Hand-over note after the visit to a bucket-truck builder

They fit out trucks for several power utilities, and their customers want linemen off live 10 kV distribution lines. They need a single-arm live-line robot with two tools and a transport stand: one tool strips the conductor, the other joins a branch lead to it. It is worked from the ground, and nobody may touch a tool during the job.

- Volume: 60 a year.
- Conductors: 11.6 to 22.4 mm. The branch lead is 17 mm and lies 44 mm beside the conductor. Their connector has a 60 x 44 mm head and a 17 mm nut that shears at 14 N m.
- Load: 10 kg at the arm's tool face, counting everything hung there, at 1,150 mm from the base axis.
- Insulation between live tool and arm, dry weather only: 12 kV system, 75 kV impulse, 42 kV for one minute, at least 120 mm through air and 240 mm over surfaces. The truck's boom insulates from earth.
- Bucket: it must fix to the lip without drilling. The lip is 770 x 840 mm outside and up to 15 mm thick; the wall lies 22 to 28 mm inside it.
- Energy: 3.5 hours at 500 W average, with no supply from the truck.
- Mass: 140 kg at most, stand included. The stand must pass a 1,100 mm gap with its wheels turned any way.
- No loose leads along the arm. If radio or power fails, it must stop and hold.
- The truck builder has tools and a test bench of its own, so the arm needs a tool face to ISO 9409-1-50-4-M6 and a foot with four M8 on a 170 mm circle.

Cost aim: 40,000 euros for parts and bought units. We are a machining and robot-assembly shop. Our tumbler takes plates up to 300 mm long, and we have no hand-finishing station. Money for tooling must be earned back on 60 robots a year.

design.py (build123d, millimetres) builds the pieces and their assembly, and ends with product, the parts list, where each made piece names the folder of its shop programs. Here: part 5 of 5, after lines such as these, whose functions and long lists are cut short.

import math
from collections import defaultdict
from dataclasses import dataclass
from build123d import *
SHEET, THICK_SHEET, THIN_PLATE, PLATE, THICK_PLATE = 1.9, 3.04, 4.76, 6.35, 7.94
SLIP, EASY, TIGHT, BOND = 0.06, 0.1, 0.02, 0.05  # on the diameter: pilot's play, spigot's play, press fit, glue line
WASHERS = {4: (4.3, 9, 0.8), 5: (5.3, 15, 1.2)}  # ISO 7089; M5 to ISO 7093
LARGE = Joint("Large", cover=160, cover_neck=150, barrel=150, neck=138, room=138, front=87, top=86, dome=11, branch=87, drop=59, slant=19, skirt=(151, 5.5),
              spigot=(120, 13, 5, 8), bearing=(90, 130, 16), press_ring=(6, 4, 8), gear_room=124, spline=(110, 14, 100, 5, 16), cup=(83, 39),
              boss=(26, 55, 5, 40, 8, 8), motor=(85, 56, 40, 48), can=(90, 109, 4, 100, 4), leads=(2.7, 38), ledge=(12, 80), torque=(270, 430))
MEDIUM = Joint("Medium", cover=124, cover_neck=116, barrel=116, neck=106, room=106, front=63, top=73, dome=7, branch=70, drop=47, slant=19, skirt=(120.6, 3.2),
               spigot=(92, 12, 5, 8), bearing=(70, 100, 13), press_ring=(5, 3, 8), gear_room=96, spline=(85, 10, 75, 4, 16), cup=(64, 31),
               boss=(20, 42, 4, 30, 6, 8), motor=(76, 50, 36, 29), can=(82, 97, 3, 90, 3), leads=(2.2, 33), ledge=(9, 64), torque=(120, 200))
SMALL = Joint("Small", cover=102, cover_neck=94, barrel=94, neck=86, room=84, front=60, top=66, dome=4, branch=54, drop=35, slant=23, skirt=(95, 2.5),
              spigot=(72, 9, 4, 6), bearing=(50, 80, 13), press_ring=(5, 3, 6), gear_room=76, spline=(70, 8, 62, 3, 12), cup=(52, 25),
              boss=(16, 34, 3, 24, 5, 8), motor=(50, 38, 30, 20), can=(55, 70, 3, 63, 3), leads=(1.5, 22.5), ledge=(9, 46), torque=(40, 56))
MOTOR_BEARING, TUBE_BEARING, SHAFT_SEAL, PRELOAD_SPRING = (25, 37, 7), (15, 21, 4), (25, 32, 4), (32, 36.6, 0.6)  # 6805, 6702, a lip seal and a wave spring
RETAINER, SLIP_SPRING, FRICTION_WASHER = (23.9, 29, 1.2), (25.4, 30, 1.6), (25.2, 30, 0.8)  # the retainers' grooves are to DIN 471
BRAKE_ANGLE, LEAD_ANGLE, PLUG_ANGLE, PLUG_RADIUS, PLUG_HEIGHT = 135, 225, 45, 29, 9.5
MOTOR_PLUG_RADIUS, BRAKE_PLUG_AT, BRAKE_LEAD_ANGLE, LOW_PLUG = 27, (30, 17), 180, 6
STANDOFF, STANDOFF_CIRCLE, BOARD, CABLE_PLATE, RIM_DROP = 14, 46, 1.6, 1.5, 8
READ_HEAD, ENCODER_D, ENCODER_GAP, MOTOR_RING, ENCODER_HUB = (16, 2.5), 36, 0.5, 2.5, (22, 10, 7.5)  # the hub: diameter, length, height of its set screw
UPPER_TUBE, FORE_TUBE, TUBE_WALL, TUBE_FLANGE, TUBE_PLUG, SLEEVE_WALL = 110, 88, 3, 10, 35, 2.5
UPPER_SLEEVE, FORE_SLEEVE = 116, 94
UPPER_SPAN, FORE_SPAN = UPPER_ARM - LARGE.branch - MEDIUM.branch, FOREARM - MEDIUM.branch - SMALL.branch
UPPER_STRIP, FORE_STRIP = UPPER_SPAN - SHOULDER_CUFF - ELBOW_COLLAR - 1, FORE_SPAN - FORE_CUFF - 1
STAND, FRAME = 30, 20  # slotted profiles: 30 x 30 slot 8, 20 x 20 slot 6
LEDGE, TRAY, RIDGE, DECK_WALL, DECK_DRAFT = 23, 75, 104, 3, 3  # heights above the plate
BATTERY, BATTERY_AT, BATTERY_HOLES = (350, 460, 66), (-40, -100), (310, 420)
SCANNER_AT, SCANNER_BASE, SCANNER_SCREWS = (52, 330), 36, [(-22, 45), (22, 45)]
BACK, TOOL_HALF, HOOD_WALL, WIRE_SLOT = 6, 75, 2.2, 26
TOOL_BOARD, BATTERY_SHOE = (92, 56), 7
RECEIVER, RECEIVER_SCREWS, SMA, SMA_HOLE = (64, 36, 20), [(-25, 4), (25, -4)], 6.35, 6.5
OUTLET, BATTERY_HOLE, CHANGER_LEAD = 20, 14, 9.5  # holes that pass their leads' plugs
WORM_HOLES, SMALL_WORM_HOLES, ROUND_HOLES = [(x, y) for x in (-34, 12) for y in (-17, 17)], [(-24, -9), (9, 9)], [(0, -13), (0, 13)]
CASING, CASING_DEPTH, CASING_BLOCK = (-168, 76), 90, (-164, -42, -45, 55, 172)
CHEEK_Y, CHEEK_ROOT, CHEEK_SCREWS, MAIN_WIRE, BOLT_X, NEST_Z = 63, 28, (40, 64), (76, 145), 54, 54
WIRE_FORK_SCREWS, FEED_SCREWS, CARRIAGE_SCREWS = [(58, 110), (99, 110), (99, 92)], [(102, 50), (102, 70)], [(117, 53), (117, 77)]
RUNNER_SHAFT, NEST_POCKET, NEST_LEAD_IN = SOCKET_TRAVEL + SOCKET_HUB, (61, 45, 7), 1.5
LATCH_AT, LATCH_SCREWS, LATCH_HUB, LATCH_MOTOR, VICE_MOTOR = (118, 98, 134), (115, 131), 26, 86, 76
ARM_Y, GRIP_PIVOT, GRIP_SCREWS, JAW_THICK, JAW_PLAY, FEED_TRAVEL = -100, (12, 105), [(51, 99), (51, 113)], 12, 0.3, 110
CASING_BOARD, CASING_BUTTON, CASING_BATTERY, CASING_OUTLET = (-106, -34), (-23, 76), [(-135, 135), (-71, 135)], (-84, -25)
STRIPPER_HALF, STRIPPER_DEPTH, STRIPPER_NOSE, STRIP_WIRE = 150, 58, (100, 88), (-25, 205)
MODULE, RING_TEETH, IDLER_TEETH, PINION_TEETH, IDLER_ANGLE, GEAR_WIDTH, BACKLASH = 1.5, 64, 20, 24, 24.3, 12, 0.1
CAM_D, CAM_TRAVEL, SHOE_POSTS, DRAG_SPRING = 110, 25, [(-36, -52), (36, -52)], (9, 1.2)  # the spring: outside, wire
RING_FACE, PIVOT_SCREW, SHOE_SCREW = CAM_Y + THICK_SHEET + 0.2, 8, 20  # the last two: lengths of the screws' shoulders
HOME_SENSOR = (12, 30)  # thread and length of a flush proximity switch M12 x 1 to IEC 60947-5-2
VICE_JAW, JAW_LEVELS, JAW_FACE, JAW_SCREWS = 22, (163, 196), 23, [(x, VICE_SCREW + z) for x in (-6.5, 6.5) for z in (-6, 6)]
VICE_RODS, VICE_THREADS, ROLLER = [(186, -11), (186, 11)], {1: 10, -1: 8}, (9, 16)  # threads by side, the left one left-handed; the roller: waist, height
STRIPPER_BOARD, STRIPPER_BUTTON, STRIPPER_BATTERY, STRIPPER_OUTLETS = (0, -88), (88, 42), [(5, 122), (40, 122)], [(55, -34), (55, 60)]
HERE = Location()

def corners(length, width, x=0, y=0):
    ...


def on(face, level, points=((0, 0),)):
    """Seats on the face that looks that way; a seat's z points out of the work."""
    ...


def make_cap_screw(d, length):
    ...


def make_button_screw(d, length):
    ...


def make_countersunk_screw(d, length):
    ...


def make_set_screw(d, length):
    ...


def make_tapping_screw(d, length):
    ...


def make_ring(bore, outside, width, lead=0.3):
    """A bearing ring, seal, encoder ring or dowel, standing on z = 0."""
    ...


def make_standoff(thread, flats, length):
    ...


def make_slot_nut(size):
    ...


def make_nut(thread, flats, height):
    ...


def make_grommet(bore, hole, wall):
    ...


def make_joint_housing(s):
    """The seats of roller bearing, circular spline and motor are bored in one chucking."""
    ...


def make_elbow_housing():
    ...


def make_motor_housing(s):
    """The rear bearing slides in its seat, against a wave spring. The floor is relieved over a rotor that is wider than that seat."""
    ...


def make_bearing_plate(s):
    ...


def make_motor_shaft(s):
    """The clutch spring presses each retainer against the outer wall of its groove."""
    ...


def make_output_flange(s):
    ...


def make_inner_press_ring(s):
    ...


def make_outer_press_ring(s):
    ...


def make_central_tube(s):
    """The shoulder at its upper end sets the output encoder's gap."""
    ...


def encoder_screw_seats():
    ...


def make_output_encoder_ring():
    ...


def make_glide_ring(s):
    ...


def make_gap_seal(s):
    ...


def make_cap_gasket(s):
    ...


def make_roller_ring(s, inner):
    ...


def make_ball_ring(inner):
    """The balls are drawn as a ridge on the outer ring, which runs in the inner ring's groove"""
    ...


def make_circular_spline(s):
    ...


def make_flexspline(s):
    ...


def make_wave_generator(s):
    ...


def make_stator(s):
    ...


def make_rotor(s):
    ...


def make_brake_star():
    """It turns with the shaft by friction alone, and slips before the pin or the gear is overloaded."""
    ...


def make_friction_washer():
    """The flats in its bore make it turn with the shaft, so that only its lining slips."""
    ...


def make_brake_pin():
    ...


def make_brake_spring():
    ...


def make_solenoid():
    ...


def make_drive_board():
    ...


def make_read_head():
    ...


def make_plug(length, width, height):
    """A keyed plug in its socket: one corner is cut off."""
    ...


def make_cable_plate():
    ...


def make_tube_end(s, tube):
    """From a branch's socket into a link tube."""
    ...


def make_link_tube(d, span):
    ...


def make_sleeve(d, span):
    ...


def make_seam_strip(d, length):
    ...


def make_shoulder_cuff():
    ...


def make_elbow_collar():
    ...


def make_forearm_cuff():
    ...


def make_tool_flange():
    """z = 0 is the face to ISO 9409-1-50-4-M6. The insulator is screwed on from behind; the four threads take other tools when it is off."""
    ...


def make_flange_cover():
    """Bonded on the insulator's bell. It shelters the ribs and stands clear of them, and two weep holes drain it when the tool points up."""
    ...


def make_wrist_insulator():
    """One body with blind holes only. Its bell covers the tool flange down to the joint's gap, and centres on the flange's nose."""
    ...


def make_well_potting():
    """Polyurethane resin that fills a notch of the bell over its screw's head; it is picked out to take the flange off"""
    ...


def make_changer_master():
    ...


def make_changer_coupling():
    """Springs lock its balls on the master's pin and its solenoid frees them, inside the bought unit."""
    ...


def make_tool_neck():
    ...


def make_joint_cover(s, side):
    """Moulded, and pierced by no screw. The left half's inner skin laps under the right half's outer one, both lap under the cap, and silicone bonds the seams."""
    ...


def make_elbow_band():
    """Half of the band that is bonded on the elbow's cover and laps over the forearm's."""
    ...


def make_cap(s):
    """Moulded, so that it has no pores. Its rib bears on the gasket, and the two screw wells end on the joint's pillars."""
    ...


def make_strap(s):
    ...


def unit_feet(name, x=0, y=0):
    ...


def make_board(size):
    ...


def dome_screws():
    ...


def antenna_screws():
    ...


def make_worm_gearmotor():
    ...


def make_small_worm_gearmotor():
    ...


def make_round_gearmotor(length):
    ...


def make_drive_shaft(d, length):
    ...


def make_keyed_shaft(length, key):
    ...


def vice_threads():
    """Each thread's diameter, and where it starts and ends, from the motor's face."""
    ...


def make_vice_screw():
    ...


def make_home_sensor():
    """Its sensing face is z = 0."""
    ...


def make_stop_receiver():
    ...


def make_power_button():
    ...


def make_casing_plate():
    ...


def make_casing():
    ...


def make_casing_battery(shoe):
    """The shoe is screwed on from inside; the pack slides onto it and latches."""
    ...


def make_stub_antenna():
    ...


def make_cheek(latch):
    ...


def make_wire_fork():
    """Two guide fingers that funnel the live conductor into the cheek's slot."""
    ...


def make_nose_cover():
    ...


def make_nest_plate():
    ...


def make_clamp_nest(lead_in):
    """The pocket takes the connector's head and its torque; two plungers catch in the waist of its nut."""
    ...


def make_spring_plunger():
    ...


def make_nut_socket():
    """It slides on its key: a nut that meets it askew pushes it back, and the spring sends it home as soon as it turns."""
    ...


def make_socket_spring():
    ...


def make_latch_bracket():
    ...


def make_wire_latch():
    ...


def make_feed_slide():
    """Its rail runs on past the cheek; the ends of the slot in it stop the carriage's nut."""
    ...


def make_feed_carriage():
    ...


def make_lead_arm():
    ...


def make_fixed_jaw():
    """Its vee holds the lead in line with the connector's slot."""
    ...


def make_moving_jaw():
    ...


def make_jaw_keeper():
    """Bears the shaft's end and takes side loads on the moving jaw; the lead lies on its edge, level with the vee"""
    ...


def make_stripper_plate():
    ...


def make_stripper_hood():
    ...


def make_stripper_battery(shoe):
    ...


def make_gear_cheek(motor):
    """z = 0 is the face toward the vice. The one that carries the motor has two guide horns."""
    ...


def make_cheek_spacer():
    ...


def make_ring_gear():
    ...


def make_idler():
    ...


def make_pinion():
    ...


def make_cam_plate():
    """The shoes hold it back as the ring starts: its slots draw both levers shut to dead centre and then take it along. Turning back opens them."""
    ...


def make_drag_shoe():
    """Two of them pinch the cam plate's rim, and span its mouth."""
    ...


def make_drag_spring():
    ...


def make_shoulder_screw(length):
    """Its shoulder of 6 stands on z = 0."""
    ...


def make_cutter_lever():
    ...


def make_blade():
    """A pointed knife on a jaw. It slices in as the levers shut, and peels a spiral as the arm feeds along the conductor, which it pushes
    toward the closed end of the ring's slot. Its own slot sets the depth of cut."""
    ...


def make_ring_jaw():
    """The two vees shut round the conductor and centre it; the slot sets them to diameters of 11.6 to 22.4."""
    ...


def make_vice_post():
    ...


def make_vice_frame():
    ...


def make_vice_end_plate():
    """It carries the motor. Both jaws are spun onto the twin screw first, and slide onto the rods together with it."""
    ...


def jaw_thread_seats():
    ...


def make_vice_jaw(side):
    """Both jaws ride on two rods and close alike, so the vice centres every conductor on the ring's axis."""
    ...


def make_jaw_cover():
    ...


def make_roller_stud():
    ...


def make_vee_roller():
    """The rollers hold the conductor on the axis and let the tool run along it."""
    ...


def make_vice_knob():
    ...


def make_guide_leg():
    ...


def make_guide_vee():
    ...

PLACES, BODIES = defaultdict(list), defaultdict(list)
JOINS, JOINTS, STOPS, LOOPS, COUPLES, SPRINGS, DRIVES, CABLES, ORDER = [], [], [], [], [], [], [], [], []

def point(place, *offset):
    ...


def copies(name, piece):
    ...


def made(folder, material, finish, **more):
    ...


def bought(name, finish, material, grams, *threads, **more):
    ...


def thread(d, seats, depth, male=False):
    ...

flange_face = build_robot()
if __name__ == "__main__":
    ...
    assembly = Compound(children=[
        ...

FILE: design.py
        *copies("Medium circular spline", make_circular_spline(MEDIUM)),  # Medium circular spline
        *copies("Medium flexspline", make_flexspline(MEDIUM)),  # Medium flexspline
        *copies("Medium wave generator", make_wave_generator(MEDIUM)),  # Medium wave generator
        *copies("Medium stator", make_stator(MEDIUM)),  # Medium stator
        *copies("Medium rotor", make_rotor(MEDIUM)),  # Medium rotor
        *copies("Medium clutch wave spring", make_ring(*SLIP_SPRING, 0)),  # Medium clutch wave spring
        *copies("Medium roller inner ring", make_roller_ring(MEDIUM, True)),  # Medium roller inner ring
        *copies("Medium roller outer ring", make_roller_ring(MEDIUM, False)),  # Medium roller outer ring
        *copies("Small joint housing", make_joint_housing(SMALL)),  # Small joint housing
        *copies("Small motor housing", make_motor_housing(SMALL)),  # Small motor housing
        *copies("Small bearing plate", make_bearing_plate(SMALL)),  # Small bearing plate
        *copies("Small motor shaft", make_motor_shaft(SMALL)),  # Small motor shaft
        *copies("Small output flange", make_output_flange(SMALL)),  # Small output flange
        *copies("Small inner press ring", make_inner_press_ring(SMALL)),  # Small inner press ring
        *copies("Small outer press ring", make_outer_press_ring(SMALL)),  # Small outer press ring
        *copies("Small central tube", make_central_tube(SMALL)),  # Small central tube
        *copies("Small glide ring", make_glide_ring(SMALL)),  # Small glide ring
        *copies("Small gap seal", make_gap_seal(SMALL)),  # Small gap seal
        *copies("Small cap gasket", make_cap_gasket(SMALL)),  # Small cap gasket
        *copies("Small cap", make_cap(SMALL)),  # Small cap
        *copies("Small strap", make_strap(SMALL)),  # Small strap
        *copies("Small left cover", make_joint_cover(SMALL, 1)),  # Small left cover
        *copies("Small right cover", make_joint_cover(SMALL, -1)),  # Small right cover
        *copies("Small circular spline", make_circular_spline(SMALL)),  # Small circular spline
        *copies("Small flexspline", make_flexspline(SMALL)),  # Small flexspline
        *copies("Small wave generator", make_wave_generator(SMALL)),  # Small wave generator
        *copies("Small stator", make_stator(SMALL)),  # Small stator
        *copies("Small rotor", make_rotor(SMALL)),  # Small rotor
        *copies("Small clutch wave spring", make_ring(*SLIP_SPRING, 0)),  # Small clutch wave spring
        *copies("Small roller inner ring", make_roller_ring(SMALL, True)),  # Small roller inner ring
        *copies("Small roller outer ring", make_roller_ring(SMALL, False)),  # Small roller outer ring
        *copies("Motor bearing inner ring", make_ball_ring(True)),  # Motor bearing inner ring
        *copies("Motor bearing outer ring", make_ball_ring(False)),  # Motor bearing outer ring
        *copies("Tube bearing inner ring", make_ring(TUBE_BEARING[0], 17.5, TUBE_BEARING[2], 0.2)),  # Tube bearing inner ring
        *copies("Tube bearing outer ring", make_ring(17.6, *TUBE_BEARING[1:], 0.2)),  # Tube bearing outer ring
        *copies("Shaft seal", make_ring(*SHAFT_SEAL)),  # Shaft seal
        *copies("Bearing wave spring", make_ring(*PRELOAD_SPRING, 0)),  # Bearing wave spring
        *copies("Friction washer", make_friction_washer()),  # Friction washer
        *copies("Retaining ring", make_ring(*RETAINER, 0)),  # Retaining ring
        *copies("Brake star", make_brake_star()),  # Brake star
        *copies("Brake spring", make_brake_spring()),  # Brake spring
        *copies("Brake solenoid", make_solenoid()),  # Brake solenoid
        *copies("Brake pin", make_brake_pin()),  # Brake pin
        *copies("Motor encoder ring", make_ring(MOTOR_BEARING[0] + BOND, ENCODER_D, MOTOR_RING)),  # Motor encoder ring
        *copies("Output encoder ring", make_output_encoder_ring()),  # Output encoder ring
        *copies("Encoder head", make_read_head()),  # Encoder head
        *copies("Drive board", make_drive_board()),  # Drive board
        *copies("Cable plate", make_cable_plate()),  # Cable plate
        *copies("Link plug", make_plug(6, 9, PLUG_HEIGHT)),  # Link plug
        *copies("Bus plug", make_plug(5, 5, PLUG_HEIGHT)),  # Bus plug
        *copies("Motor plug", make_plug(14, 6, LOW_PLUG)),  # Motor plug
        *copies("Brake plug", make_plug(7, 5, LOW_PLUG)),  # Brake plug
        *copies("Elbow housing", make_elbow_housing()),  # Elbow housing
        *copies("Elbow band", make_elbow_band()),  # Elbow band
        *copies("Upper arm tube", make_link_tube(UPPER_TUBE, UPPER_SPAN)),  # Upper arm tube
        *copies("Upper arm root", make_tube_end(LARGE, UPPER_TUBE)),  # Upper arm root
        *copies("Upper arm head", make_tube_end(MEDIUM, UPPER_TUBE)),  # Upper arm head
        *copies("Upper arm sleeve", make_sleeve(UPPER_SLEEVE, UPPER_SPAN)),  # Upper arm sleeve
        *copies("Upper arm seam strip", make_seam_strip(UPPER_SLEEVE, UPPER_STRIP)),  # Upper arm seam strip
        *copies("Forearm tube", make_link_tube(FORE_TUBE, FORE_SPAN)),  # Forearm tube
        *copies("Forearm root", make_tube_end(MEDIUM, FORE_TUBE)),  # Forearm root
        *copies("Forearm head", make_tube_end(SMALL, FORE_TUBE)),  # Forearm head
        *copies("Forearm sleeve", make_sleeve(FORE_SLEEVE, FORE_SPAN)),  # Forearm sleeve
        *copies("Forearm seam strip", make_seam_strip(FORE_SLEEVE, FORE_STRIP)),  # Forearm seam strip
        *copies("Shoulder cuff", make_shoulder_cuff()),  # Shoulder cuff
        *copies("Elbow collar", make_elbow_collar()),  # Elbow collar
        *copies("Forearm cuff", make_forearm_cuff()),  # Forearm cuff
        *copies("Flange cover", make_flange_cover()),  # Flange cover
        *copies("Tool flange", make_tool_flange()),  # Tool flange
        *copies("Wrist insulator", make_wrist_insulator()),  # Wrist insulator
        *copies("Well potting", make_well_potting()),  # Well potting
        *copies("Changer master", make_changer_master()),  # Changer master
        *copies("Changer coupling", make_changer_coupling()),  # Changer coupling
        *copies("Tool neck", make_tool_neck()),  # Tool neck
        *copies("Tool board", make_board(TOOL_BOARD)),  # Tool board
        *copies("Power button", make_power_button()),  # Power button
        *copies("Stop receiver", make_stop_receiver()),  # Stop receiver
        *copies("Casing plate", make_casing_plate()),  # Casing plate
        *copies("Casing", make_casing()),  # Casing
        *copies("Nose cover", make_nose_cover()),  # Nose cover
        *copies("Casing battery", make_casing_battery(False)),  # Casing battery
        *copies("Casing battery shoe", make_casing_battery(True)),  # Casing battery shoe
        *copies("Spring plunger", make_spring_plunger()),  # Spring plunger
        *copies("Stub antenna", make_stub_antenna()),  # Stub antenna
        *copies("Tool grommet", make_grommet(5, OUTLET, HOOD_WALL)),  # Tool grommet
        *copies("Lead grommet", make_grommet(6, CHANGER_LEAD, PLATE)),  # Lead grommet
        *copies("Latch cheek", make_cheek(True)),  # Latch cheek
        *copies("Plain cheek", make_cheek(False)),  # Plain cheek
        *copies("Wire fork", make_wire_fork()),  # Wire fork
        *copies("Nest plate", make_nest_plate()),  # Nest plate

        *copies("Clamp nest", make_clamp_nest(NEST_LEAD_IN)),  # Clamp nest
        *copies("Nut socket", make_nut_socket()),  # Nut socket
        *copies("Socket spring", make_socket_spring()),  # Socket spring
        *copies("Latch bracket", make_latch_bracket()),  # Latch bracket
        *copies("Wire latch", make_wire_latch()),  # Wire latch
        *copies("Lead arm", make_lead_arm()),  # Lead arm
        *copies("Fixed jaw", make_fixed_jaw()),  # Fixed jaw
        *copies("Moving jaw", make_moving_jaw()),  # Moving jaw
        *copies("Jaw keeper", make_jaw_keeper()),  # Jaw keeper
        *copies("Nut runner motor", make_worm_gearmotor()),  # Nut runner motor
        *copies("Nut runner shaft", make_keyed_shaft(RUNNER_SHAFT, 20)),  # Nut runner shaft
        *copies("Ring motor", make_worm_gearmotor()),  # Ring motor
        *copies("Ring motor shaft", make_keyed_shaft(28, 12)),  # Ring motor shaft
        *copies("Latch motor", make_round_gearmotor(LATCH_MOTOR)),  # Latch motor
        *copies("Latch shaft", make_drive_shaft(8, 22)),  # Latch shaft
        *copies("Gripper motor", make_small_worm_gearmotor()),  # Gripper motor
        *copies("Gripper shaft", make_drive_shaft(6, 24.5)),  # Gripper shaft
        *copies("Feed slide", make_feed_slide()),  # Feed slide
        *copies("Feed carriage", make_feed_carriage()),  # Feed carriage
        *copies("Stripper plate", make_stripper_plate()),  # Stripper plate
        *copies("Stripper hood", make_stripper_hood()),  # Stripper hood
        *copies("Stripper battery", make_stripper_battery(False)),  # Stripper battery
        *copies("Stripper battery shoe", make_stripper_battery(True)),  # Stripper battery shoe
        *copies("Motor cheek", make_gear_cheek(True)),  # Motor cheek
        *copies("Gear cheek", make_gear_cheek(False)),  # Gear cheek
        *copies("Cheek spacer", make_cheek_spacer()),  # Cheek spacer
        *copies("Ring gear", make_ring_gear()),  # Ring gear
        *copies("Idler", make_idler()),  # Idler
        *copies("Pinion", make_pinion()),  # Pinion
        *copies("Blade", make_blade()),  # Blade
        *copies("Ring jaw", make_ring_jaw()),  # Ring jaw
        *copies("Cutter lever", make_cutter_lever()),  # Cutter lever
        *copies("Cam plate", make_cam_plate()),  # Cam plate
        *copies("Drag shoe", make_drag_shoe()),  # Drag shoe
        *copies("Drag spring", make_drag_spring()),  # Drag spring
        *copies("Vice post", make_vice_post()),  # Vice post
        *copies("Vice frame", make_vice_frame()),  # Vice frame
        *copies("Vice end plate", make_vice_end_plate()),  # Vice end plate
        *copies("Vice jaw", make_vice_jaw(1)),  # Vice jaw
        *copies("Left vice jaw", make_vice_jaw(-1)),  # Left vice jaw
        *copies("Jaw cover", make_jaw_cover()),  # Jaw cover
        *copies("Roller stud", make_roller_stud()),  # Roller stud
        *copies("Vee roller", make_vee_roller()),  # Vee roller
        *copies("Vice knob", make_vice_knob()),  # Vice knob
        *copies("Guide leg", make_guide_leg()),  # Guide leg
        *copies("Guide vee", make_guide_vee()),  # Guide vee
        *copies("Vice motor", make_round_gearmotor(VICE_MOTOR)),  # Vice motor
        *copies("Vice screw", make_vice_screw()),  # Vice screw
        *copies("Home sensor", make_home_sensor()),  # Home sensor
        *copies("Slot nut M6", make_slot_nut(STAND)),  # Slot nut M6
        *copies("Slot nut M4", make_slot_nut(FRAME)),  # Slot nut M4
        *copies("Standoff M3x8", make_standoff(3, 5.5, RIM_DROP)),  # Standoff M3x8
        *copies("Standoff M3x14", make_standoff(3, 5.5, STANDOFF)),  # Standoff M3x14
        *copies("Standoff M4x20", make_standoff(4, 8, LEDGE - DECK_WALL)),  # Standoff M4x20
        *copies("Antenna nut", make_nut(SMA, 8, 2)),  # Antenna nut
        *copies("Panel nut M12", make_nut(12, 16, 3)),  # Panel nut M12
        *copies("Panel nut M16", make_nut(16, 20, 3)),  # Panel nut M16
        *copies("Panel nut M22", make_nut(22, 26, 3)),  # Panel nut M22
        *copies("Washer M4", make_ring(*WASHERS[4], 0)),  # Washer M4
        *copies("Large washer M5", make_ring(*WASHERS[5], 0)),  # Large washer M5
        *copies("Nut M4", make_nut(4, 7, 3.2)),  # Nut M4
        *copies("Nylon screw M3x8", make_cap_screw(3, 8)),  # Nylon screw M3x8
        *copies("Nylon screw M4x8", make_button_screw(4, 8)),  # Nylon screw M4x8
        *copies("Button screw M4x6", make_button_screw(4, 6)),  # Button screw M4x6
        *copies("Button screw M4x8", make_button_screw(4, 8)),  # Button screw M4x8
        *copies("Button screw M4x10", make_button_screw(4, 10)),  # Button screw M4x10
        *copies("Button screw M4x12", make_button_screw(4, 12)),  # Button screw M4x12
        *copies("Button screw M4x16", make_button_screw(4, 16)),  # Button screw M4x16
        *copies("Button screw M4x30", make_button_screw(4, 30)),  # Button screw M4x30
        *copies("Button screw M5x12", make_button_screw(5, 12)),  # Button screw M5x12
        *copies("Button screw M5x20", make_button_screw(5, 20)),  # Button screw M5x20
        *copies("Button screw M6x10", make_button_screw(6, 10)),  # Button screw M6x10
        *copies("Button screw M6x12", make_button_screw(6, 12)),  # Button screw M6x12
        *copies("Cap screw M3x6", make_cap_screw(3, 6)),  # Cap screw M3x6
        *copies("Cap screw M3x8", make_cap_screw(3, 8)),  # Cap screw M3x8
        *copies("Cap screw M3x12", make_cap_screw(3, 12)),  # Cap screw M3x12
        *copies("Cap screw M3x16", make_cap_screw(3, 16)),  # Cap screw M3x16
        *copies("Cap screw M4x10", make_cap_screw(4, 10)),  # Cap screw M4x10
        *copies("Cap screw M4x18", make_cap_screw(4, 18)),  # Cap screw M4x18
        *copies("Cap screw M4x20", make_cap_screw(4, 20)),  # Cap screw M4x20
        *copies("Cap screw M4x25", make_cap_screw(4, 25)),  # Cap screw M4x25
        *copies("Cap screw M4x30", make_cap_screw(4, 30)),  # Cap screw M4x30
        *copies("Cap screw M5x20", make_cap_screw(5, 20)),  # Cap screw M5x20
        *copies("Cap screw M5x25", make_cap_screw(5, 25)),  # Cap screw M5x25
        *copies("Cap screw M6x16", make_cap_screw(6, 16)),  # Cap screw M6x16
        *copies("Cap screw M6x20", make_cap_screw(6, 20)),  # Cap screw M6x20
        *copies("Cap screw M6x25", make_cap_screw(6, 25)),  # Cap screw M6x25
        *copies("Cap screw M6x30", make_cap_screw(6, 30)),  # Cap screw M6x30
        *copies("Cap screw M8x25", make_cap_screw(8, 25)),  # Cap screw M8x25
        *copies("Cap screw M8x30", make_cap_screw(8, 30)),  # Cap screw M8x30
        *copies("Cap screw M8x35", make_cap_screw(8, 35)),  # Cap screw M8x35
        *copies("Countersunk screw M3x12", make_countersunk_screw(3, 12)),  # Countersunk screw M3x12
        *copies("Countersunk screw M4x16", make_countersunk_screw(4, 16)),  # Countersunk screw M4x16
        *copies("Countersunk screw M4x25", make_countersunk_screw(4, 25)),  # Countersunk screw M4x25
        *copies("Countersunk screw M5x12", make_countersunk_screw(5, 12)),  # Countersunk screw M5x12
        *copies("Countersunk screw M5x16", make_countersunk_screw(5, 16)),  # Countersunk screw M5x16
        *copies("Countersunk screw M5x20", make_countersunk_screw(5, 20)),  # Countersunk screw M5x20
        *copies("Countersunk screw M6x20", make_countersunk_screw(6, 20)),  # Countersunk screw M6x20
        *copies("Countersunk screw M8x25", make_countersunk_screw(8, 25)),  # Countersunk screw M8x25
        *copies("Shoulder screw 6x8", make_shoulder_screw(PIVOT_SCREW)),  # Shoulder screw 6x8
        *copies("Shoulder screw 6x20", make_shoulder_screw(SHOE_SCREW)),  # Shoulder screw 6x20
        *copies("Dowel 5x10", make_ring(0, 5, 10, 0.5)),  # Dowel 5x10
        *copies("Dowel 6x8", make_ring(0, 6, 8, 0.6)),  # Dowel 6x8
        *copies("Dowel 6x12", make_ring(0, 6, 12, 0.6)),  # Dowel 6x12
        *copies("Dowel 8x20", make_ring(0, 8, 20, 0.6)),  # Dowel 8x20
        *copies("Dowel 8x28", make_ring(0, 8, 28, 0.6)),  # Dowel 8x28
        *copies("Dowel 8x100", make_ring(0, 8, 100, 0.6)),  # Dowel 8x100
        *copies("Set screw M3x4", make_set_screw(3, 4)),  # Set screw M3x4
        *copies("Set screw M4x5", make_set_screw(4, 5)),  # Set screw M4x5
        *copies("Set screw M4x8", make_set_screw(4, 8)),  # Set screw M4x8
        *copies("Tapping screw 3.5x16", make_tapping_screw(3.5, 16)),  # Tapping screw 3.5x16
    ])

    WHITE, CREAM, BLACK, YELLOW, STEEL_BLUE = (f"{colour} paint" for colour in ("#f6f4ee", "#f3eedc", "#1d1c1b", "#d9b92a", "#26355e"))
    WHITE_PLASTIC, BLUE_PLASTIC, WHITE_SILICONE = "#f6f4ee plastic", "#1457a8 plastic", "#f6f4ee RTV silicone paint"
    over_connector = {"base": 7, "shoulder": 5, "elbow": 23.3, "wrist 1": 59.3, "wrist 3": 47}
    product = {
        "name": "Live-line robot for 10 kV distribution lines",
        "yearly": 60,
        # The wrist insulator is epoxy glass laminate to IEC 60893 EP GC 201; it and the flange cover have a water-repellent skin of RTV silicone.
        "pieces": {
            "Cross rail": made("cross_rail", "aluminium 6063-T6", "aluminium"),
            "Side rail": made("side_rail", "aluminium 6063-T6", "aluminium"),
            "Top rail": made("top_rail", "aluminium 6063-T6", "aluminium"),
            "Rail cap": bought("press-in end cap for slotted profile 30 x 30, slot 8", "black plastic", "PA6", 3),
            "Stand post": made("stand_post", "aluminium 6063-T6", "aluminium"),
            "Corner bracket": made("corner_bracket", "aluminium 6063-T6", "aluminium"),
            "Caster plate": bought("swivel caster 100 mm with brake, 100 kg", "zinc steel", "steel", 220),
            "Caster fork": bought("swivel caster 100 mm with brake, 100 kg", "zinc steel", "steel", 330),
            "Caster wheel": bought("swivel caster 100 mm with brake, 100 kg", "#d9d5a0 plastic", "PA6", 170),
            "Left case post": made("left_case_post", "aluminium 6063-T6", "aluminium"),
            "Right case post": made("right_case_post", "aluminium 6063-T6", "aluminium"),
            "Case cross rail": made("case_cross_rail", "aluminium 6063-T6", "aluminium"),
            "Case side rail": made("case_side_rail", "aluminium 6063-T6", "aluminium"),
            "Sill bracket": made("sill_bracket", "aluminium 6063-T6", "aluminium"),
            "Front panel": made("front_panel", "aluminium 5052-H32", BLACK),
            "Rear panel": made("front_panel", "aluminium 5052-H32", BLACK),
            "Side panel": made("side_panel", "aluminium 5052-H32", BLACK),
            "Fan hood": made("fan_hood", "aluminium 5052-H32", BLACK),
            "Case floor": made("case_floor", "aluminium 5052-H32", "aluminium"),
            "Case shelf": made("case_shelf", "aluminium 5052-H32", "aluminium"),
            "Arm controller": bought("arm controller 48 V DC 1000 W with energy dump", "dark grey paint", "aluminium", 4700, thread(4, on("-Z", 0, unit_feet("Arm controller")), 8)),
            "Converter 24 V": bought("DC converter 48 V to 24 V 300 W", "dark grey paint", "aluminium", 850, thread(4, on("-Z", 0, unit_feet("Converter 24 V")), 8)),
            "Converter 12 V": bought("DC converter 48 V to 12 V 50 W", "dark grey paint", "aluminium", 300, thread(4, on("-Z", 0, unit_feet("Converter 12 V")), 8)),
            "Contactor": bought("DC contactor 48 V 100 A, coil 24 V", "dark grey paint", "aluminium", 350, thread(4, on("-Z", 0, unit_feet("Contactor")), 8)),
            "Computer": bought("fanless industrial computer 24 V 60 W", "dark grey paint", "aluminium", 1700, thread(4, on("-Z", 0, unit_feet("Computer")), 8)),
            "Network switch": bought("Ethernet switch 8 ports 24 V 30 W, with 48 V booster for power over Ethernet to IEEE 802.3af", "dark grey paint", "aluminium", 300, thread(4, on("-Z", 0, unit_feet("Network switch")), 8)),
            "Radio receiver": bought("radio link with safe stop output and safe stop sender 24 V 5 W", "dark grey paint", "aluminium", 280, thread(4, on("-Z", 0, unit_feet("Radio receiver")), 8)),
            "Temperature controller": bought("temperature controller with sensor 24 V 3 W", "dark grey paint", "aluminium", 150, thread(4, on("-Z", 0, unit_feet("Temperature controller")), 8)),
            "Safety relay": bought("two-channel safety relay with instant and 0.6 s delayed contacts 24 V 3 W", "dark grey paint", "aluminium", 220, thread(4, on("-Z", 0, unit_feet("Safety relay")), 8)),
            "Power board": made("power_board", "FR4", "green plastic"),
            "Fan": bought("fan 120 x 25, 24 V 5 W", "black plastic", "PBT", 190),
            "Stop button": bought("emergency stop button 22 mm, two NC contacts 24 V 3 A", "red plastic", "PA6", 60, thread(22, [HERE], 32, True)),
            "Main switch": bought("DC isolator switch for a 22 mm hole, 60 V 63 A", "red plastic", "PA6", 140, thread(22, on("+Z", 8), 8 + DECK_WALL, True)),
            "Cable gland": bought("cable gland M16 x 1.5 with strain relief, for 5 to 10 mm", "black plastic", "PA6", 8, thread(16, [HERE], 8, True)),
            "Shelf grommet": bought("grommet for a 70 mm hole", "black rubber", "rubber", 8),
            "Deck grommet": bought("grommet for a 60 mm hole", "black rubber", "rubber", 12),
            "Post tie": made("post_tie", "aluminium 5052-H32", BLACK),
            "Wire duct": bought("slotted wiring duct 30 x 40", "#55585a plastic", "PVC", 140),
            "Terminal strip": bought("terminal strip 24 ways 60 V 30 A", "#303234 plastic", "PA6", 260),
            "Deck plate": made("deck_plate", "aluminium 6061-T6", "#4a4c50 paint"),
            "Deck cover": made("deck_cover", "ABS", WHITE_PLASTIC),
            "Pedestal": made("pedestal", "aluminium 6061-T6", WHITE),
            "Deck post": made("deck_post", "acetal (POM)", WHITE_PLASTIC),
            "Battery": bought("lithium battery pack 48 V 40 Ah in a metal case with tapped feet, with fuse, protection and thermistor", "dark grey paint", "aluminium", 15000, thread(6, on("-Z", 0, corners(*BATTERY_HOLES)), 12)),
            "Rack fork": made("rack_fork", "aluminium 6061-T6", BLACK),
            "Bucket clamp": made("bucket_clamp", "aluminium 6061-T6", "aluminium"),
            "Clamp hook": made("clamp_hook", "alloy steel 42CrMo4", "zinc steel"),
            "Screw retainer": bought("push-on retaining clip for an M8 screw", "steel", "spring steel", 0.3, flexible=True),
            "Bucket stop": made("bucket_stop", "aluminium 6061-T6", "aluminium"),
            "Eye bolt": bought("eye bolt M8, long neck", "stainless steel", "steel", 45, thread(8, [HERE], 11, True)),
            "Dome foot": made("dome_foot", "acetal (POM)", WHITE_PLASTIC),
            "Dome camera": bought("dome camera 12 V 6 W", "black plastic", "PC", 380, thread(4, on("-Z", 0, dome_screws()), 12)),
            "Dome bezel": bought("dome camera 12 V 6 W", WHITE_PLASTIC, "PC", 30),
            "Satellite antenna": bought("GNSS antenna 5 V", WHITE_PLASTIC, "ASA", 70, thread(4, on("-Z", 0, antenna_screws()), 8)),
            "Scanner bracket": made("scanner_bracket", "acetal (POM)", WHITE_PLASTIC),
            "Laser scanner": bought("laser scanner, power over Ethernet 8 W", BLACK, "aluminium", 1100, thread(4, on("-X", -50, SCANNER_SCREWS), 10)),
            "Holder plate": made("holder_plate", "aluminium 6061-T6", "aluminium"),
            "Front upright": made("front_upright", "acetal (POM)", WHITE_PLASTIC),
            "Connector seat": made("connector_seat", "acetal (POM)", WHITE_PLASTIC),
            "Lead rest": made("lead_rest", "acetal (POM)", WHITE_PLASTIC),
            "Rear upright": made("rear_upright", "acetal (POM)", WHITE_PLASTIC),
            "Catch block": made("catch_block", "aluminium 6061-T6", "aluminium"),
            "Lead vee": made("lead_vee", "aluminium 6061-T6", "aluminium"),
            "Connector body": bought("branch connector 10 kV with shear nut, 14 N m", "black plastic", "PA6", 260, prop=True),
            "Connector nut": bought("branch connector 10 kV with shear nut, 14 N m", "chrome", "aluminium", 70, prop=True),
            "Foot": made("foot", "aluminium 6061-T6", "aluminium"),
            "Left foot cover": made("left_foot_cover", "PA12", WHITE),
            "Right foot cover": made("right_foot_cover", "PA12", WHITE),
            "Base socket": bought("keyed circular connector, 2 power and 2 signal contacts, 60 V 25 A", "stainless steel", "brass", 35, thread(12, [HERE], 12, True)),
            "Base plug": bought("keyed circular connector, 2 power and 2 signal contacts, 60 V 25 A", "stainless steel", "brass", 80),
            "Large joint housing": made("large_joint_housing", "aluminium A356", "aluminium"),
            "Large motor housing": made("large_motor_housing", "aluminium 6061-T6", "aluminium"),
            "Large bearing plate": made("large_bearing_plate", "aluminium 6061-T6", "aluminium"),
            "Large motor shaft": made("large_motor_shaft", "alloy steel 42CrMo4", "steel"),
            "Large output flange": made("large_output_flange", "aluminium 7075-T6", "aluminium"),
            "Large inner press ring": made("large_inner_press_ring", "aluminium 7075-T6", "aluminium"),
            "Large outer press ring": made("large_outer_press_ring", "aluminium 7075-T6", "aluminium"),
            "Large central tube": made("large_central_tube", "stainless steel 304", "stainless steel"),
            "Large glide ring": made("large_glide_ring", "PTFE", "white plastic"),
            "Large gap seal": made("large_gap_seal", "foam", "black rubber"),
            "Large cap gasket": made("large_cap_gasket", "foam", "black rubber"),
            "Large cap": made("large_cap", "ASA", BLUE_PLASTIC),
            "Large strap": made("large_strap", "PA12", CREAM, flexible=True),
            "Large left cover": made("large_left_cover", "ASA", WHITE_PLASTIC),
            "Large right cover": made("large_right_cover", "ASA", WHITE_PLASTIC),
            "Large circular spline": bought("strain wave gear set size 32, 100:1, high-torque type, 433 N m peak", "steel", "steel", 430),
            "Large flexspline": bought("strain wave gear set size 32, 100:1, high-torque type, 433 N m peak", "steel", "steel", 130),
            "Large wave generator": bought("strain wave gear set size 32, 100:1, high-torque type, 433 N m peak", "steel", "steel", 330),
            "Large stator": bought("frameless motor 85 x 48, 48 V 750 W, 3.6 N m, 9 at peak", "copper", "steel", 870),
            "Large rotor": bought("frameless motor 85 x 48, 48 V 750 W, 3.6 N m, 9 at peak", "blackened steel", "steel", 250),
            "Large clutch wave spring": bought("nested wave spring 25.4 x 30, free height 3, 320 N at 1.6", "steel", "spring steel", 1.5),
            "Large roller inner ring": bought("crossed roller bearing CRBH9016, 90 x 130 x 16", "steel", "steel", 330),
            "Large roller outer ring": bought("crossed roller bearing CRBH9016, 90 x 130 x 16", "steel", "steel", 420),
            "Medium joint housing": made("medium_joint_housing", "aluminium A356", "aluminium"),
            "Medium motor housing": made("medium_motor_housing", "aluminium 6061-T6", "aluminium"),
            "Medium bearing plate": made("medium_bearing_plate", "aluminium 6061-T6", "aluminium"),
            "Medium motor shaft": made("medium_motor_shaft", "alloy steel 42CrMo4", "steel"),
            "Medium output flange": made("medium_output_flange", "aluminium 7075-T6", "aluminium"),
            "Medium inner press ring": made("medium_inner_press_ring", "aluminium 7075-T6", "aluminium"),
            "Medium outer press ring": made("medium_outer_press_ring", "aluminium 7075-T6", "aluminium"),
            "Medium central tube": made("medium_central_tube", "stainless steel 304", "stainless steel"),
            "Medium glide ring": made("medium_glide_ring", "PTFE", "white plastic"),
            "Medium gap seal": made("medium_gap_seal", "foam", "black rubber"),
            "Medium cap gasket": made("medium_cap_gasket", "foam", "black rubber"),
            "Medium cap": made("medium_cap", "ASA", BLUE_PLASTIC),
            "Medium strap": made("medium_strap", "PA12", CREAM, flexible=True),
            "Medium left cover": made("medium_left_cover", "ASA", WHITE_PLASTIC),
            "Medium right cover": made("medium_right_cover", "ASA", WHITE_PLASTIC),
            "Medium circular spline": bought("strain wave gear set size 25, 100:1, high-torque type, 204 N m peak", "steel", "steel", 185),
            "Medium flexspline": bought("strain wave gear set size 25, 100:1, high-torque type, 204 N m peak", "steel", "steel", 72),
            "Medium wave generator": bought("strain wave gear set size 25, 100:1, high-torque type, 204 N m peak", "steel", "steel", 160),
            "Medium stator": bought("frameless motor 76 x 29, 48 V 500 W, 1.6 N m, 4.5 at peak", "copper", "steel", 420),
            "Medium rotor": bought("frameless motor 76 x 29, 48 V 500 W, 1.6 N m, 4.5 at peak", "blackened steel", "steel", 130),
            "Medium clutch wave spring": bought("nested wave spring 25.4 x 30, free height 3, 150 N at 1.6", "steel", "spring steel", 1.5),
            "Medium roller inner ring": bought("crossed roller bearing CRBH7013, 70 x 100 x 13", "steel", "steel", 160),
            "Medium roller outer ring": bought("crossed roller bearing CRBH7013, 70 x 100 x 13", "steel", "steel", 220),
            "Small joint housing": made("small_joint_housing", "aluminium A356", "aluminium"),
            "Small motor housing": made("small_motor_housing", "aluminium 6061-T6", "aluminium"),
            "Small bearing plate": made("small_bearing_plate", "aluminium 6061-T6", "aluminium"),
            "Small motor shaft": made("small_motor_shaft", "alloy steel 42CrMo4", "steel"),
            "Small output flange": made("small_output_flange", "aluminium 7075-T6", "aluminium"),
            "Small inner press ring": made("small_inner_press_ring", "aluminium 7075-T6", "aluminium"),
            "Small outer press ring": made("small_outer_press_ring", "aluminium 7075-T6", "aluminium"),
            "Small central tube": made("small_central_tube", "stainless steel 304", "stainless steel"),
            "Small glide ring": made("small_glide_ring", "PTFE", "white plastic"),
            "Small gap seal": made("small_gap_seal", "foam", "black rubber"),
            "Small cap gasket": made("small_cap_gasket", "foam", "black rubber"),
            "Small cap": made("small_cap", "ASA", BLUE_PLASTIC),
            "Small strap": made("small_strap", "PA12", CREAM, flexible=True),
            "Small left cover": made("small_left_cover", "ASA", WHITE_PLASTIC),
            "Small right cover": made("small_right_cover", "ASA", WHITE_PLASTIC),
            "Small circular spline": bought("strain wave gear set size 20, 100:1, 82 N m peak", "steel", "steel", 105),
            "Small flexspline": bought("strain wave gear set size 20, 100:1, 82 N m peak", "steel", "steel", 43),
            "Small wave generator": bought("strain wave gear set size 20, 100:1, 82 N m peak", "steel", "steel", 80),
            "Small stator": bought("frameless motor 50 x 20, 48 V 170 W, 0.55 N m, 1.6 at peak", "copper", "steel", 110),
            "Small rotor": bought("frameless motor 50 x 20, 48 V 170 W, 0.55 N m, 1.6 at peak", "blackened steel", "steel", 40),
            "Small clutch wave spring": bought("nested wave spring 25.4 x 30, free height 3, 60 N at 1.6", "steel", "spring steel", 1.5),
            "Small roller inner ring": bought("crossed roller bearing CRBH5013, 50 x 80 x 13", "steel", "steel", 120),
            "Small roller outer ring": bought("crossed roller bearing CRBH5013, 50 x 80 x 13", "steel", "steel", 170),
            "Motor bearing inner ring": {"bought": "BEARING 6805"},
            "Motor bearing outer ring": {"bought": "BEARING 6805"},
            "Tube bearing inner ring": bought("ball bearing 6702 2RS, 15 x 21 x 4", "steel", "steel", 1.5),
            "Tube bearing outer ring": bought("ball bearing 6702 2RS, 15 x 21 x 4", "steel", "steel", 2),
            "Shaft seal": bought("shaft lip seal 25 x 32 x 4", "black rubber", "rubber NBR", 2),
            "Bearing wave spring": bought("bearing preload wave spring for a 37 bore, free height 2.4, 40 N at 0.6", "steel", "spring steel", 0.6),
            "Friction washer": bought("friction washer 25.2 x 30 x 0.8, bore with two flats 23.1 apart, sintered lining on steel, friction 0.35", "bronze", "sintered bronze", 1.1),
            "Retaining ring": bought("spiral retaining ring for a 25 shaft, groove to DIN 471", "steel", "spring steel", 1.8, flexible=True),
            "Brake star": made("brake_star", "steel C45", "blackened steel"),
            "Brake spring": made("brake_spring", "spring steel", "steel"),
            "Brake solenoid": bought("solenoid actuator with hardened 5 mm plunger, 12 V 2.5 W, pulled in by a pulse of 48 V for 0.1 s", "zinc steel", "steel", 10),
            "Brake pin": bought("solenoid actuator with hardened 5 mm plunger, 12 V 2.5 W, pulled in by a pulse of 48 V for 0.1 s", "steel", "steel", 3.5),
            "Motor encoder ring": bought("incremental encoder magnet ring 25 x 36", "black plastic", "steel", 8),
            "Output encoder ring": bought("absolute encoder magnet ring 14 x 36 on a hub", "blackened steel", "steel", 30, thread(3, encoder_screw_seats(), 4)),
            "Encoder head": bought("magnetic encoder read head 3.3 V", "black plastic", "PBT", 0.5),
            "Drive board": made("drive_board", "FR4", "green plastic"),
            "Cable plate": made("cable_plate", "acetal (POM)", "white plastic"),
            "Link plug": bought("keyed plug and socket, 2 power contacts, 60 V 25 A", "yellow plastic", "PA6", 3),
            "Bus plug": bought("keyed plug and socket, 2 signal contacts, 60 V 2 A", "white plastic", "PA6", 0.5),
            "Motor plug": bought("keyed plug and socket, 3 contacts, 60 V 30 A", "yellow plastic", "PA6", 3),
            "Brake plug": bought("keyed plug and socket, 2 contacts, 60 V 2 A", "white plastic", "PA6", 0.5),
            "Elbow housing": made("elbow_housing", "aluminium A356", "aluminium"),
            "Elbow band": made("elbow_band", "PA12", WHITE),
            "Upper arm tube": made("upper_arm_tube", "aluminium 6061-T6", "aluminium"),
            "Upper arm root": made("upper_arm_root", "aluminium 6061-T6", "aluminium"),
            "Upper arm head": made("upper_arm_head", "aluminium 6061-T6", "aluminium"),
            "Upper arm sleeve": made("upper_arm_sleeve", "ABS", WHITE_PLASTIC),
            "Upper arm seam strip": made("upper_arm_seam_strip", "ABS", WHITE_PLASTIC),
            "Forearm tube": made("forearm_tube", "aluminium 6061-T6", "aluminium"),
            "Forearm root": made("forearm_root", "aluminium 6061-T6", "aluminium"),
            "Forearm head": made("forearm_head", "aluminium 6061-T6", "aluminium"),
            "Forearm sleeve": made("forearm_sleeve", "ABS", WHITE_PLASTIC),
            "Forearm seam strip": made("forearm_seam_strip", "ABS", WHITE_PLASTIC),
            "Shoulder cuff": made("shoulder_cuff", "PA12", WHITE),
            "Elbow collar": made("elbow_collar", "PA12", WHITE),
            "Forearm cuff": made("forearm_cuff", "PA12", WHITE),
            "Flange cover": made("flange_cover", "PA12", WHITE_SILICONE),
            "Tool flange": made("tool_flange", "aluminium 6061-T6", "aluminium"),
            "Wrist insulator": made("wrist_insulator", "G10 laminate", WHITE_SILICONE),
            "Well potting": bought("two-part polyurethane potting resin for cable joints, thixotropic, re-enterable, 20 kV/mm", WHITE_PLASTIC, "resin", 0.5),
            "Changer master": bought("tool changer 20 kg, 60 N m, with index pins, spring ball lock, release solenoid 24 V 10 W and fork interlock", "#a89a72 paint", "aluminium", 170),
            "Changer coupling": bought("tool changer 20 kg, 60 N m, with index pins, spring ball lock, release solenoid 24 V 10 W and fork interlock", "#a89a72 paint", "aluminium", 300),
            "Tool neck": made("tool_neck", "aluminium 6061-T6", "aluminium"),
            "Tool board": made("tool_board", "FR4", "green plastic"),
            "Power button": bought("latching push button 12 mm with lamp, 24 V 5 A", "stainless steel", "steel", 12, thread(12, [HERE], 16, True)),
            "Stop receiver": bought("safe-stop radio receiver 24 V 1.5 W, PL d, two relay contacts 6 A in series", "dark grey plastic", "ABS", 60, thread(4, on("-Z", 0, RECEIVER_SCREWS), 8)),
            "Casing plate": made("casing_plate", "aluminium 6061-T6", BLACK),
            "Casing": made("casing", "PA12", BLACK),
            "Nose cover": made("nose_cover", "PA12", BLACK),
            "Casing battery": bought("slide-on lithium battery pack 24 V 2.5 Ah with protection, thermistor and latching shoe", "#c79a55 plastic", "ABS", 380),
            "Casing battery shoe": bought("slide-on lithium battery pack 24 V 2.5 Ah with protection, thermistor and latching shoe", "black plastic", "ABS", 40, thread(4, on("-Y", CASING_BLOCK[3], CASING_BATTERY), BATTERY_SHOE - 0.5)),
            "Spring plunger": bought("ball spring plunger M8 x 16, 18 to 31 N", "stainless steel", "steel", 4, thread(8, [HERE], 16, True)),
            "Stub antenna": bought("stub antenna 2.4 GHz on an SMA bulkhead jack", "black plastic", "brass", 9, thread(SMA, [HERE], 9, True)),
            "Tool grommet": bought("split grommet for a 20 mm hole", "black rubber", "rubber", 2),
            "Lead grommet": bought("split grommet for a 9.5 mm hole", "black rubber", "rubber", 0.8),
            "Latch cheek": made("latch_cheek", "aluminium 6061-T6", BLACK),
            "Plain cheek": made("plain_cheek", "aluminium 6061-T6", BLACK),
            "Wire fork": made("wire_fork", "aluminium 7075-T6", STEEL_BLUE),
            "Nest plate": made("nest_plate", "aluminium 6061-T6", BLACK),
            "Clamp nest": made("clamp_nest", "acetal (POM)", "black plastic"),
            "Nut socket": made("nut_socket", "alloy steel 42CrMo4", "blackened steel"),
            "Socket spring": made("socket_spring", "spring steel", "steel"),
            "Latch bracket": made("latch_bracket", "aluminium 6061-T6", BLACK),
            "Wire latch": made("wire_latch", "aluminium 6061-T6", BLACK),
            "Lead arm": made("lead_arm", "aluminium 6061-T6", BLACK),
            "Fixed jaw": made("fixed_jaw", "aluminium 6061-T6", YELLOW),
            "Moving jaw": made("moving_jaw", "aluminium 6061-T6", YELLOW),
            "Jaw keeper": made("jaw_keeper", "aluminium 7075-T6", BLACK),
            "Nut runner motor": bought("worm gear motor 24 V 50 W, 20 rpm, 12 N m, keyed shaft, with encoder", BLACK, "steel", 780, thread(4, on("+Z", 0, WORM_HOLES), 10)),
            "Nut runner shaft": bought("worm gear motor 24 V 50 W, 20 rpm, 12 N m, keyed shaft, with encoder", "steel", "steel", 33, thread(5, on("+Z", RUNNER_SHAFT), 13)),
            "Ring motor": bought("worm gear motor 24 V 60 W, 80 rpm, 4.5 N m, keyed shaft, with encoder", BLACK, "steel", 780, thread(4, on("+Z", 0, WORM_HOLES), 10)),
            "Ring motor shaft": bought("worm gear motor 24 V 60 W, 80 rpm, 4.5 N m, keyed shaft, with encoder", "steel", "steel", 33),
            "Latch motor": bought("planetary gear motor 36 mm, 24 V 12 W, 30 rpm, 2 N m, with encoder", BLACK, "steel", 320, thread(3, on("+Z", 0, ROUND_HOLES), 8)),
            "Latch shaft": bought("planetary gear motor 36 mm, 24 V 12 W, 30 rpm, 2 N m, with encoder", "steel", "steel", 13),
            "Gripper motor": bought("worm gear motor 24 V 5 W, 10 rpm, 1.5 N m, with encoder", BLACK, "steel", 160, thread(3, on("+Z", 0, SMALL_WORM_HOLES), 8)),
            "Gripper shaft": bought("worm gear motor 24 V 5 W, 10 rpm, 1.5 N m, with encoder", "steel", "steel", 7),
            "Feed slide": bought("electric slide actuator 24 V 20 W, 60 N, stroke 110, lead screw, with limit switches", "aluminium", "aluminium", 370, thread(4, on("+Z", CHEEK_Y, FEED_SCREWS) + on("-Z", -CHEEK_Y, FEED_SCREWS), 10)),
            "Feed carriage": bought("electric slide actuator 24 V 20 W, 60 N, stroke 110, lead screw, with limit switches", "aluminium", "aluminium", 150, thread(4, on("+Z", -ARM_Y, CARRIAGE_SCREWS), 10)),
            "Stripper plate": made("stripper_plate", "aluminium 6061-T6", BLACK),
            "Stripper hood": made("stripper_hood", "PA12", BLACK),
            "Stripper battery": bought("slide-on lithium battery pack 24 V 1.3 Ah with protection, thermistor and latching shoe", "#8a6f3c plastic", "ABS", 240),
            "Stripper battery shoe": bought("slide-on lithium battery pack 24 V 1.3 Ah with protection, thermistor and latching shoe", "#8a6f3c plastic", "ABS", 20, thread(4, on("-Z", STRIPPER_NOSE[1], STRIPPER_BATTERY), BATTERY_SHOE - 0.5)),
            "Motor cheek": made("motor_cheek", "aluminium 6061-T6", BLACK),
            "Gear cheek": made("gear_cheek", "aluminium 6061-T6", BLACK),
            "Cheek spacer": made("cheek_spacer", "aluminium 6061-T6", "aluminium"),
            "Ring gear": made("ring_gear", "alloy steel 42CrMo4", "blackened steel"),
            "Idler": made("idler", "phosphor bronze", "bronze"),
            "Pinion": made("pinion", "alloy steel 42CrMo4", "blackened steel"),
            "Blade": made("blade", "stainless steel 420", "stainless steel"),
            "Ring jaw": made("ring_jaw", "stainless steel 304", "stainless steel"),
            "Cutter lever": made("cutter_lever", "stainless steel 304", "stainless steel"),
            "Cam plate": made("cam_plate", "steel C45", "blackened steel"),
            "Drag shoe": made("drag_shoe", "phosphor bronze", "bronze"),
            "Drag spring": made("drag_spring", "spring steel", "steel"),
            "Vice post": made("vice_post", "aluminium 6061-T6", "#a08a40 paint"),
            "Vice frame": made("vice_frame", "aluminium 6061-T6", BLACK),
            "Vice end plate": made("vice_end_plate", "aluminium 6061-T6", BLACK),
            "Vice jaw": made("vice_jaw", "phosphor bronze", "bronze", threads=thread(VICE_THREADS[1], jaw_thread_seats(), VICE_JAW)),
            "Left vice jaw": made("left_vice_jaw", "phosphor bronze", "bronze", threads=thread(VICE_THREADS[-1], jaw_thread_seats(), VICE_JAW)),
            "Jaw cover": made("jaw_cover", "aluminium 5052-H32", BLACK),
            "Roller stud": bought("vee track roller 18 mm on needles, with M6 stud", "blackened steel", "steel", 8, thread(6, [HERE], 9, True)),
            "Vee roller": bought("vee track roller 18 mm on needles, with M6 stud", "blackened steel", "steel", 14),
            "Vice knob": made("vice_knob", "stainless steel 303", "stainless steel"),
            "Guide leg": made("guide_leg", "aluminium 6061-T6", BLACK),
            "Guide vee": made("guide_vee", "aluminium 7075-T6", STEEL_BLUE),
            "Vice motor": bought("gear motor 36 mm with twin lead screw, M10 x 1.25 right-hand and M8 left-hand, 24 V 20 W, 300 rpm, with encoder", BLACK, "steel", 280, thread(3, on("+Z", 0, ROUND_HOLES), 8)),
            "Vice screw": bought("gear motor 36 mm with twin lead screw, M10 x 1.25 right-hand and M8 left-hand, 24 V 20 W, 300 rpm, with encoder", "steel", "steel", 55, *[thread(d, on("+Z", end), end - start, True) for d, start, end in vice_threads()]),
            "Home sensor": bought("inductive proximity sensor M12 x 1, 30 long, flush, range 2 mm, 10 to 30 V, NPN", "stainless steel", "steel", 15, thread(HOME_SENSOR[0], on("+Z", HOME_SENSOR[1]), HOME_SENSOR[1], True)),
            "Slot nut M6": bought("slot nut M6 for slot 8", "zinc steel", "steel", 8, thread(6, on("+Z", -0.5), 7)),
            "Slot nut M4": bought("slot nut M4 for slot 6", "zinc steel", "steel", 2.5, thread(4, on("+Z", -0.5), 4.5)),
            "Standoff M3x8": bought("hexagon spacer M3 x 8, male and female", "brass", "brass", 2, thread(3, [HERE], 6, True), thread(3, on("+Z", RIM_DROP), 6.8)),
            "Standoff M3x14": bought("hexagon spacer M3 x 14, male and female", "brass", "brass", 3, thread(3, [HERE], 6, True), thread(3, on("+Z", STANDOFF), 7.5)),
            "Standoff M4x20": bought("hexagon spacer M4 x 20, male and female", "brass", "brass", 9, thread(4, [HERE], 8, True), thread(4, on("+Z", LEDGE - DECK_WALL), 10)),
            "Antenna nut": bought("SMA panel nut 1/4-36", "brass", "brass", 0.4, thread(SMA, on("+Z", 2), 2)),
            "Panel nut M12": bought("panel nut M12 x 1", "brass", "brass", 2, thread(12, on("+Z", 3), 3)),
            "Panel nut M16": bought("panel nut M16 x 1.5", "brass", "brass", 3, thread(16, on("+Z", 3), 3)),
            "Panel nut M22": bought("panel nut M22 x 1", "brass", "brass", 4, thread(22, on("+Z", 3), 3)),
            "Washer M4": {"bought": "ISO7089 M4"},
            "Large washer M5": bought("large washer M5 to ISO 7093", "zinc steel", "steel", 1.5),
            "Nut M4": {"bought": "ISO4032 M4"},
            "Nylon screw M3x8": bought("polyamide cap screw M3 x 8", WHITE_PLASTIC, "PA6", 0.1, thread(3, [HERE], 8, True)),
            "Nylon screw M4x8": bought("polyamide button head screw M4 x 8", WHITE_PLASTIC, "PA6", 0.2, thread(4, [HERE], 8, True)),
            "Button screw M4x6": {"bought": "ISO7380 M4x6"},
            "Button screw M4x8": {"bought": "ISO7380 M4x8"},
            "Button screw M4x10": {"bought": "ISO7380 M4x10"},
            "Button screw M4x12": {"bought": "ISO7380 M4x12"},
            "Button screw M4x16": {"bought": "ISO7380 M4x16"},
            "Button screw M4x30": {"bought": "ISO7380 M4x30"},
            "Button screw M5x12": {"bought": "ISO7380 M5x12"},
            "Button screw M5x20": {"bought": "ISO7380 M5x20"},
            "Button screw M6x10": {"bought": "ISO7380 M6x10"},
            "Button screw M6x12": {"bought": "ISO7380 M6x12"},
            "Cap screw M3x6": {"bought": "ISO4762 M3x6"},
            "Cap screw M3x8": {"bought": "ISO4762 M3x8"},
            "Cap screw M3x12": {"bought": "ISO4762 M3x12"},
            "Cap screw M3x16": {"bought": "ISO4762 M3x16"},
            "Cap screw M4x10": {"bought": "ISO4762 M4x10"},
            "Cap screw M4x18": {"bought": "ISO4762 M4x18"},
            "Cap screw M4x20": {"bought": "ISO4762 M4x20"},
            "Cap screw M4x25": {"bought": "ISO4762 M4x25"},
            "Cap screw M4x30": {"bought": "ISO4762 M4x30"},
            "Cap screw M5x20": {"bought": "ISO4762 M5x20"},
            "Cap screw M5x25": {"bought": "ISO4762 M5x25"},
            "Cap screw M6x16": {"bought": "ISO4762 M6x16"},
            "Cap screw M6x20": {"bought": "ISO4762 M6x20"},
            "Cap screw M6x25": {"bought": "ISO4762 M6x25"},
            "Cap screw M6x30": {"bought": "ISO4762 M6x30"},
            "Cap screw M8x25": {"bought": "ISO4762 M8x25"},
            "Cap screw M8x30": {"bought": "ISO4762 M8x30"},
            "Cap screw M8x35": {"bought": "ISO4762 M8x35"},
            "Countersunk screw M3x12": {"bought": "ISO10642 M3x12"},
            "Countersunk screw M4x16": {"bought": "ISO10642 M4x16"},
            "Countersunk screw M4x25": {"bought": "ISO10642 M4x25"},
            "Countersunk screw M5x12": {"bought": "ISO10642 M5x12"},
            "Countersunk screw M5x16": {"bought": "ISO10642 M5x16"},
            "Countersunk screw M5x20": {"bought": "ISO10642 M5x20"},
            "Countersunk screw M6x20": {"bought": "ISO10642 M6x20"},
            "Countersunk screw M8x25": {"bought": "ISO10642 M8x25"},
            "Shoulder screw 6x8": bought("shoulder screw 6 x 8, thread M5", "blackened steel", "steel", 5, thread(5, [HERE], 7.5, True)),
            "Shoulder screw 6x20": bought("shoulder screw 6 x 20, thread M5", "blackened steel", "steel", 8, thread(5, [HERE], 7.5, True)),
            "Dowel 5x10": {"bought": "ISO2338 5x10"},
            "Dowel 6x8": {"bought": "ISO2338 6x8"},
            "Dowel 6x12": {"bought": "ISO2338 6x12"},
            "Dowel 8x20": {"bought": "ISO2338 8x20"},
            "Dowel 8x28": {"bought": "ISO2338 8x28"},
            "Dowel 8x100": {"bought": "ISO2338 8x100"},
            "Set screw M3x4": {"bought": "ISO4026 M3x4"},
            "Set screw M4x5": {"bought": "ISO4026 M4x5"},
            "Set screw M4x8": {"bought": "ISO4026 M4x8"},
            "Tapping screw 3.5x16": {"bought": "TAPPING 3.5x16"},
        },
        "bodies": dict(BODIES),
        "joins": JOINS,
        "joints": JOINTS,
        "stops": STOPS,
        "loops": LOOPS,
        "couples": COUPLES,
        "springs": SPRINGS,
        "drives": DRIVES,
        # The 10 kg at the flange include insulator, changer, tool and connector.
        "tools": [{"on": "Tool flange-1", "at": point(flange_face), "payload_kg": 10}],

        # The arm's power and motor cores are drawn singly; each other cable has all the cores that its load needs, and is drawn as one
        # 48 V: battery -> main switch -> power board (25 A fuse) -> contactors 1 and 2 in series -> arm controller, which holds the arm to 20 A
        #   -> grey arm cable -> foot connector -> two cores of 2.5 mm2 (red, black) and the bus pair (grey) from drive board to drive board, base to wrist 3.
        # Each drive board: motor on three orange cores (2.5, 1.5 or 0.5 mm2 for 29, 16 or 7 A at peak), both encoder heads (3.3 V), and the brake solenoid on its red lead:
        #   48 V, 0.8 A pull it in while the motor eases the star off the pin; after 0.1 s the switch chops the current down to the 0.2 A that hold it.
        # 24 V, 12 A: power board -> converter -> computers, network switch, radio, safety relay and temperature controller (blue); the fan hangs on the last.
        # 12 V, 4 A: power board -> converter -> computer 2 (white), which passes it on to the dome camera.
        # The switch's booster feeds the scanner with 48 V over its Ethernet cable; computer 1 feeds the satellite antenna; the radio's antenna stands outside the deck cover.
        # Stop, category 1: stop button and radio -> safety relay -> at once the arm controller, which brakes with the motors, and after 0.6 s both contactor coils (yellow).
        #   Without the 48 V all six brake pins spring in; if the supply fails in motion, the stars slip between their friction washers and take the energy.
        # Each tool, 24 V, 5 A: own battery -> power button -> tool board (fuse) -> stop receiver's contacts -> one bridge and one lead to each motor with its encoder
        #   or limit switches, and one switch to the changer's release solenoid. The receiver opens when the case's radio reports a stop or falls silent.
        #   Commands come by radio too, through the second antenna. Both tools have the same board: on the stripper, port 3 feeds the ring's home sensor with 24 V
        #   and reads it on a pulled-up input, and port 4 is free.
        "cables": CABLES,
        # Screws in metal go in with medium thread locker, and gear sets and bearings are greased
        "order": ORDER,
        "show": [
            {"move": {"elbow": 26}, "seconds": 0.5},
            {"move": over_connector, "seconds": 0.8},
            {"move": {"base": 7.2, "shoulder": 3.7, "elbow": 6.7, "wrist 1": 45.9, "wrist 3": 46.8}, "seconds": 0.5},
            {"move": over_connector, "seconds": 0.5},
            {"move": {"base": 16, "shoulder": 49, "elbow": -45, "wrist 1": -75, "wrist 2": 25, "wrist 3": -115, "lead feed": FEED_TRAVEL}, "seconds": 1.4},
            {"move": {"base": -14.5, "shoulder": 35, "elbow": -7, "wrist 1": -116.5, "wrist 2": 0, "wrist 3": -168.5, "lead gripper": 4}, "seconds": 0.9},
            {"move": {"wire latch": 90, "lead feed": 0, "vice screw": 1900}, "seconds": 1.4},
            {"move": {"nut runner": 30, "stripping motor": CAM_TRAVEL * RING_TEETH / PINION_TEETH, "cutter cam": CAM_TRAVEL}, "seconds": 0.3, "steady": True},
            {"move": {"nut runner": 150, "stripping motor": 540}, "seconds": 1, "steady": True},
            {"move": {"wire latch": 0, "lead gripper": 0}, "seconds": 0.8},
            {"move": {"base": 0, "shoulder": 0, "elbow": 0, "wrist 1": 0, "wrist 3": 0}, "seconds": 1.5},
        ],
        "spec": {"grams": 121000, "volts": 48, "watts": 500, "run_hours": 3.5, "mates": [["Tool flange-1", "PCD 50"], ["Foot-1", "PCD 170"]],
                 # Tool to arm, for dry-weather work: highest system voltage, the type test's lightning impulse and dry minute, and the least air and creepage paths
                 "insulation": {"kv": 12, "impulse_kv": 75, "minute_kv": 42, "air_mm": 120, "creepage_mm": 240}},
    }
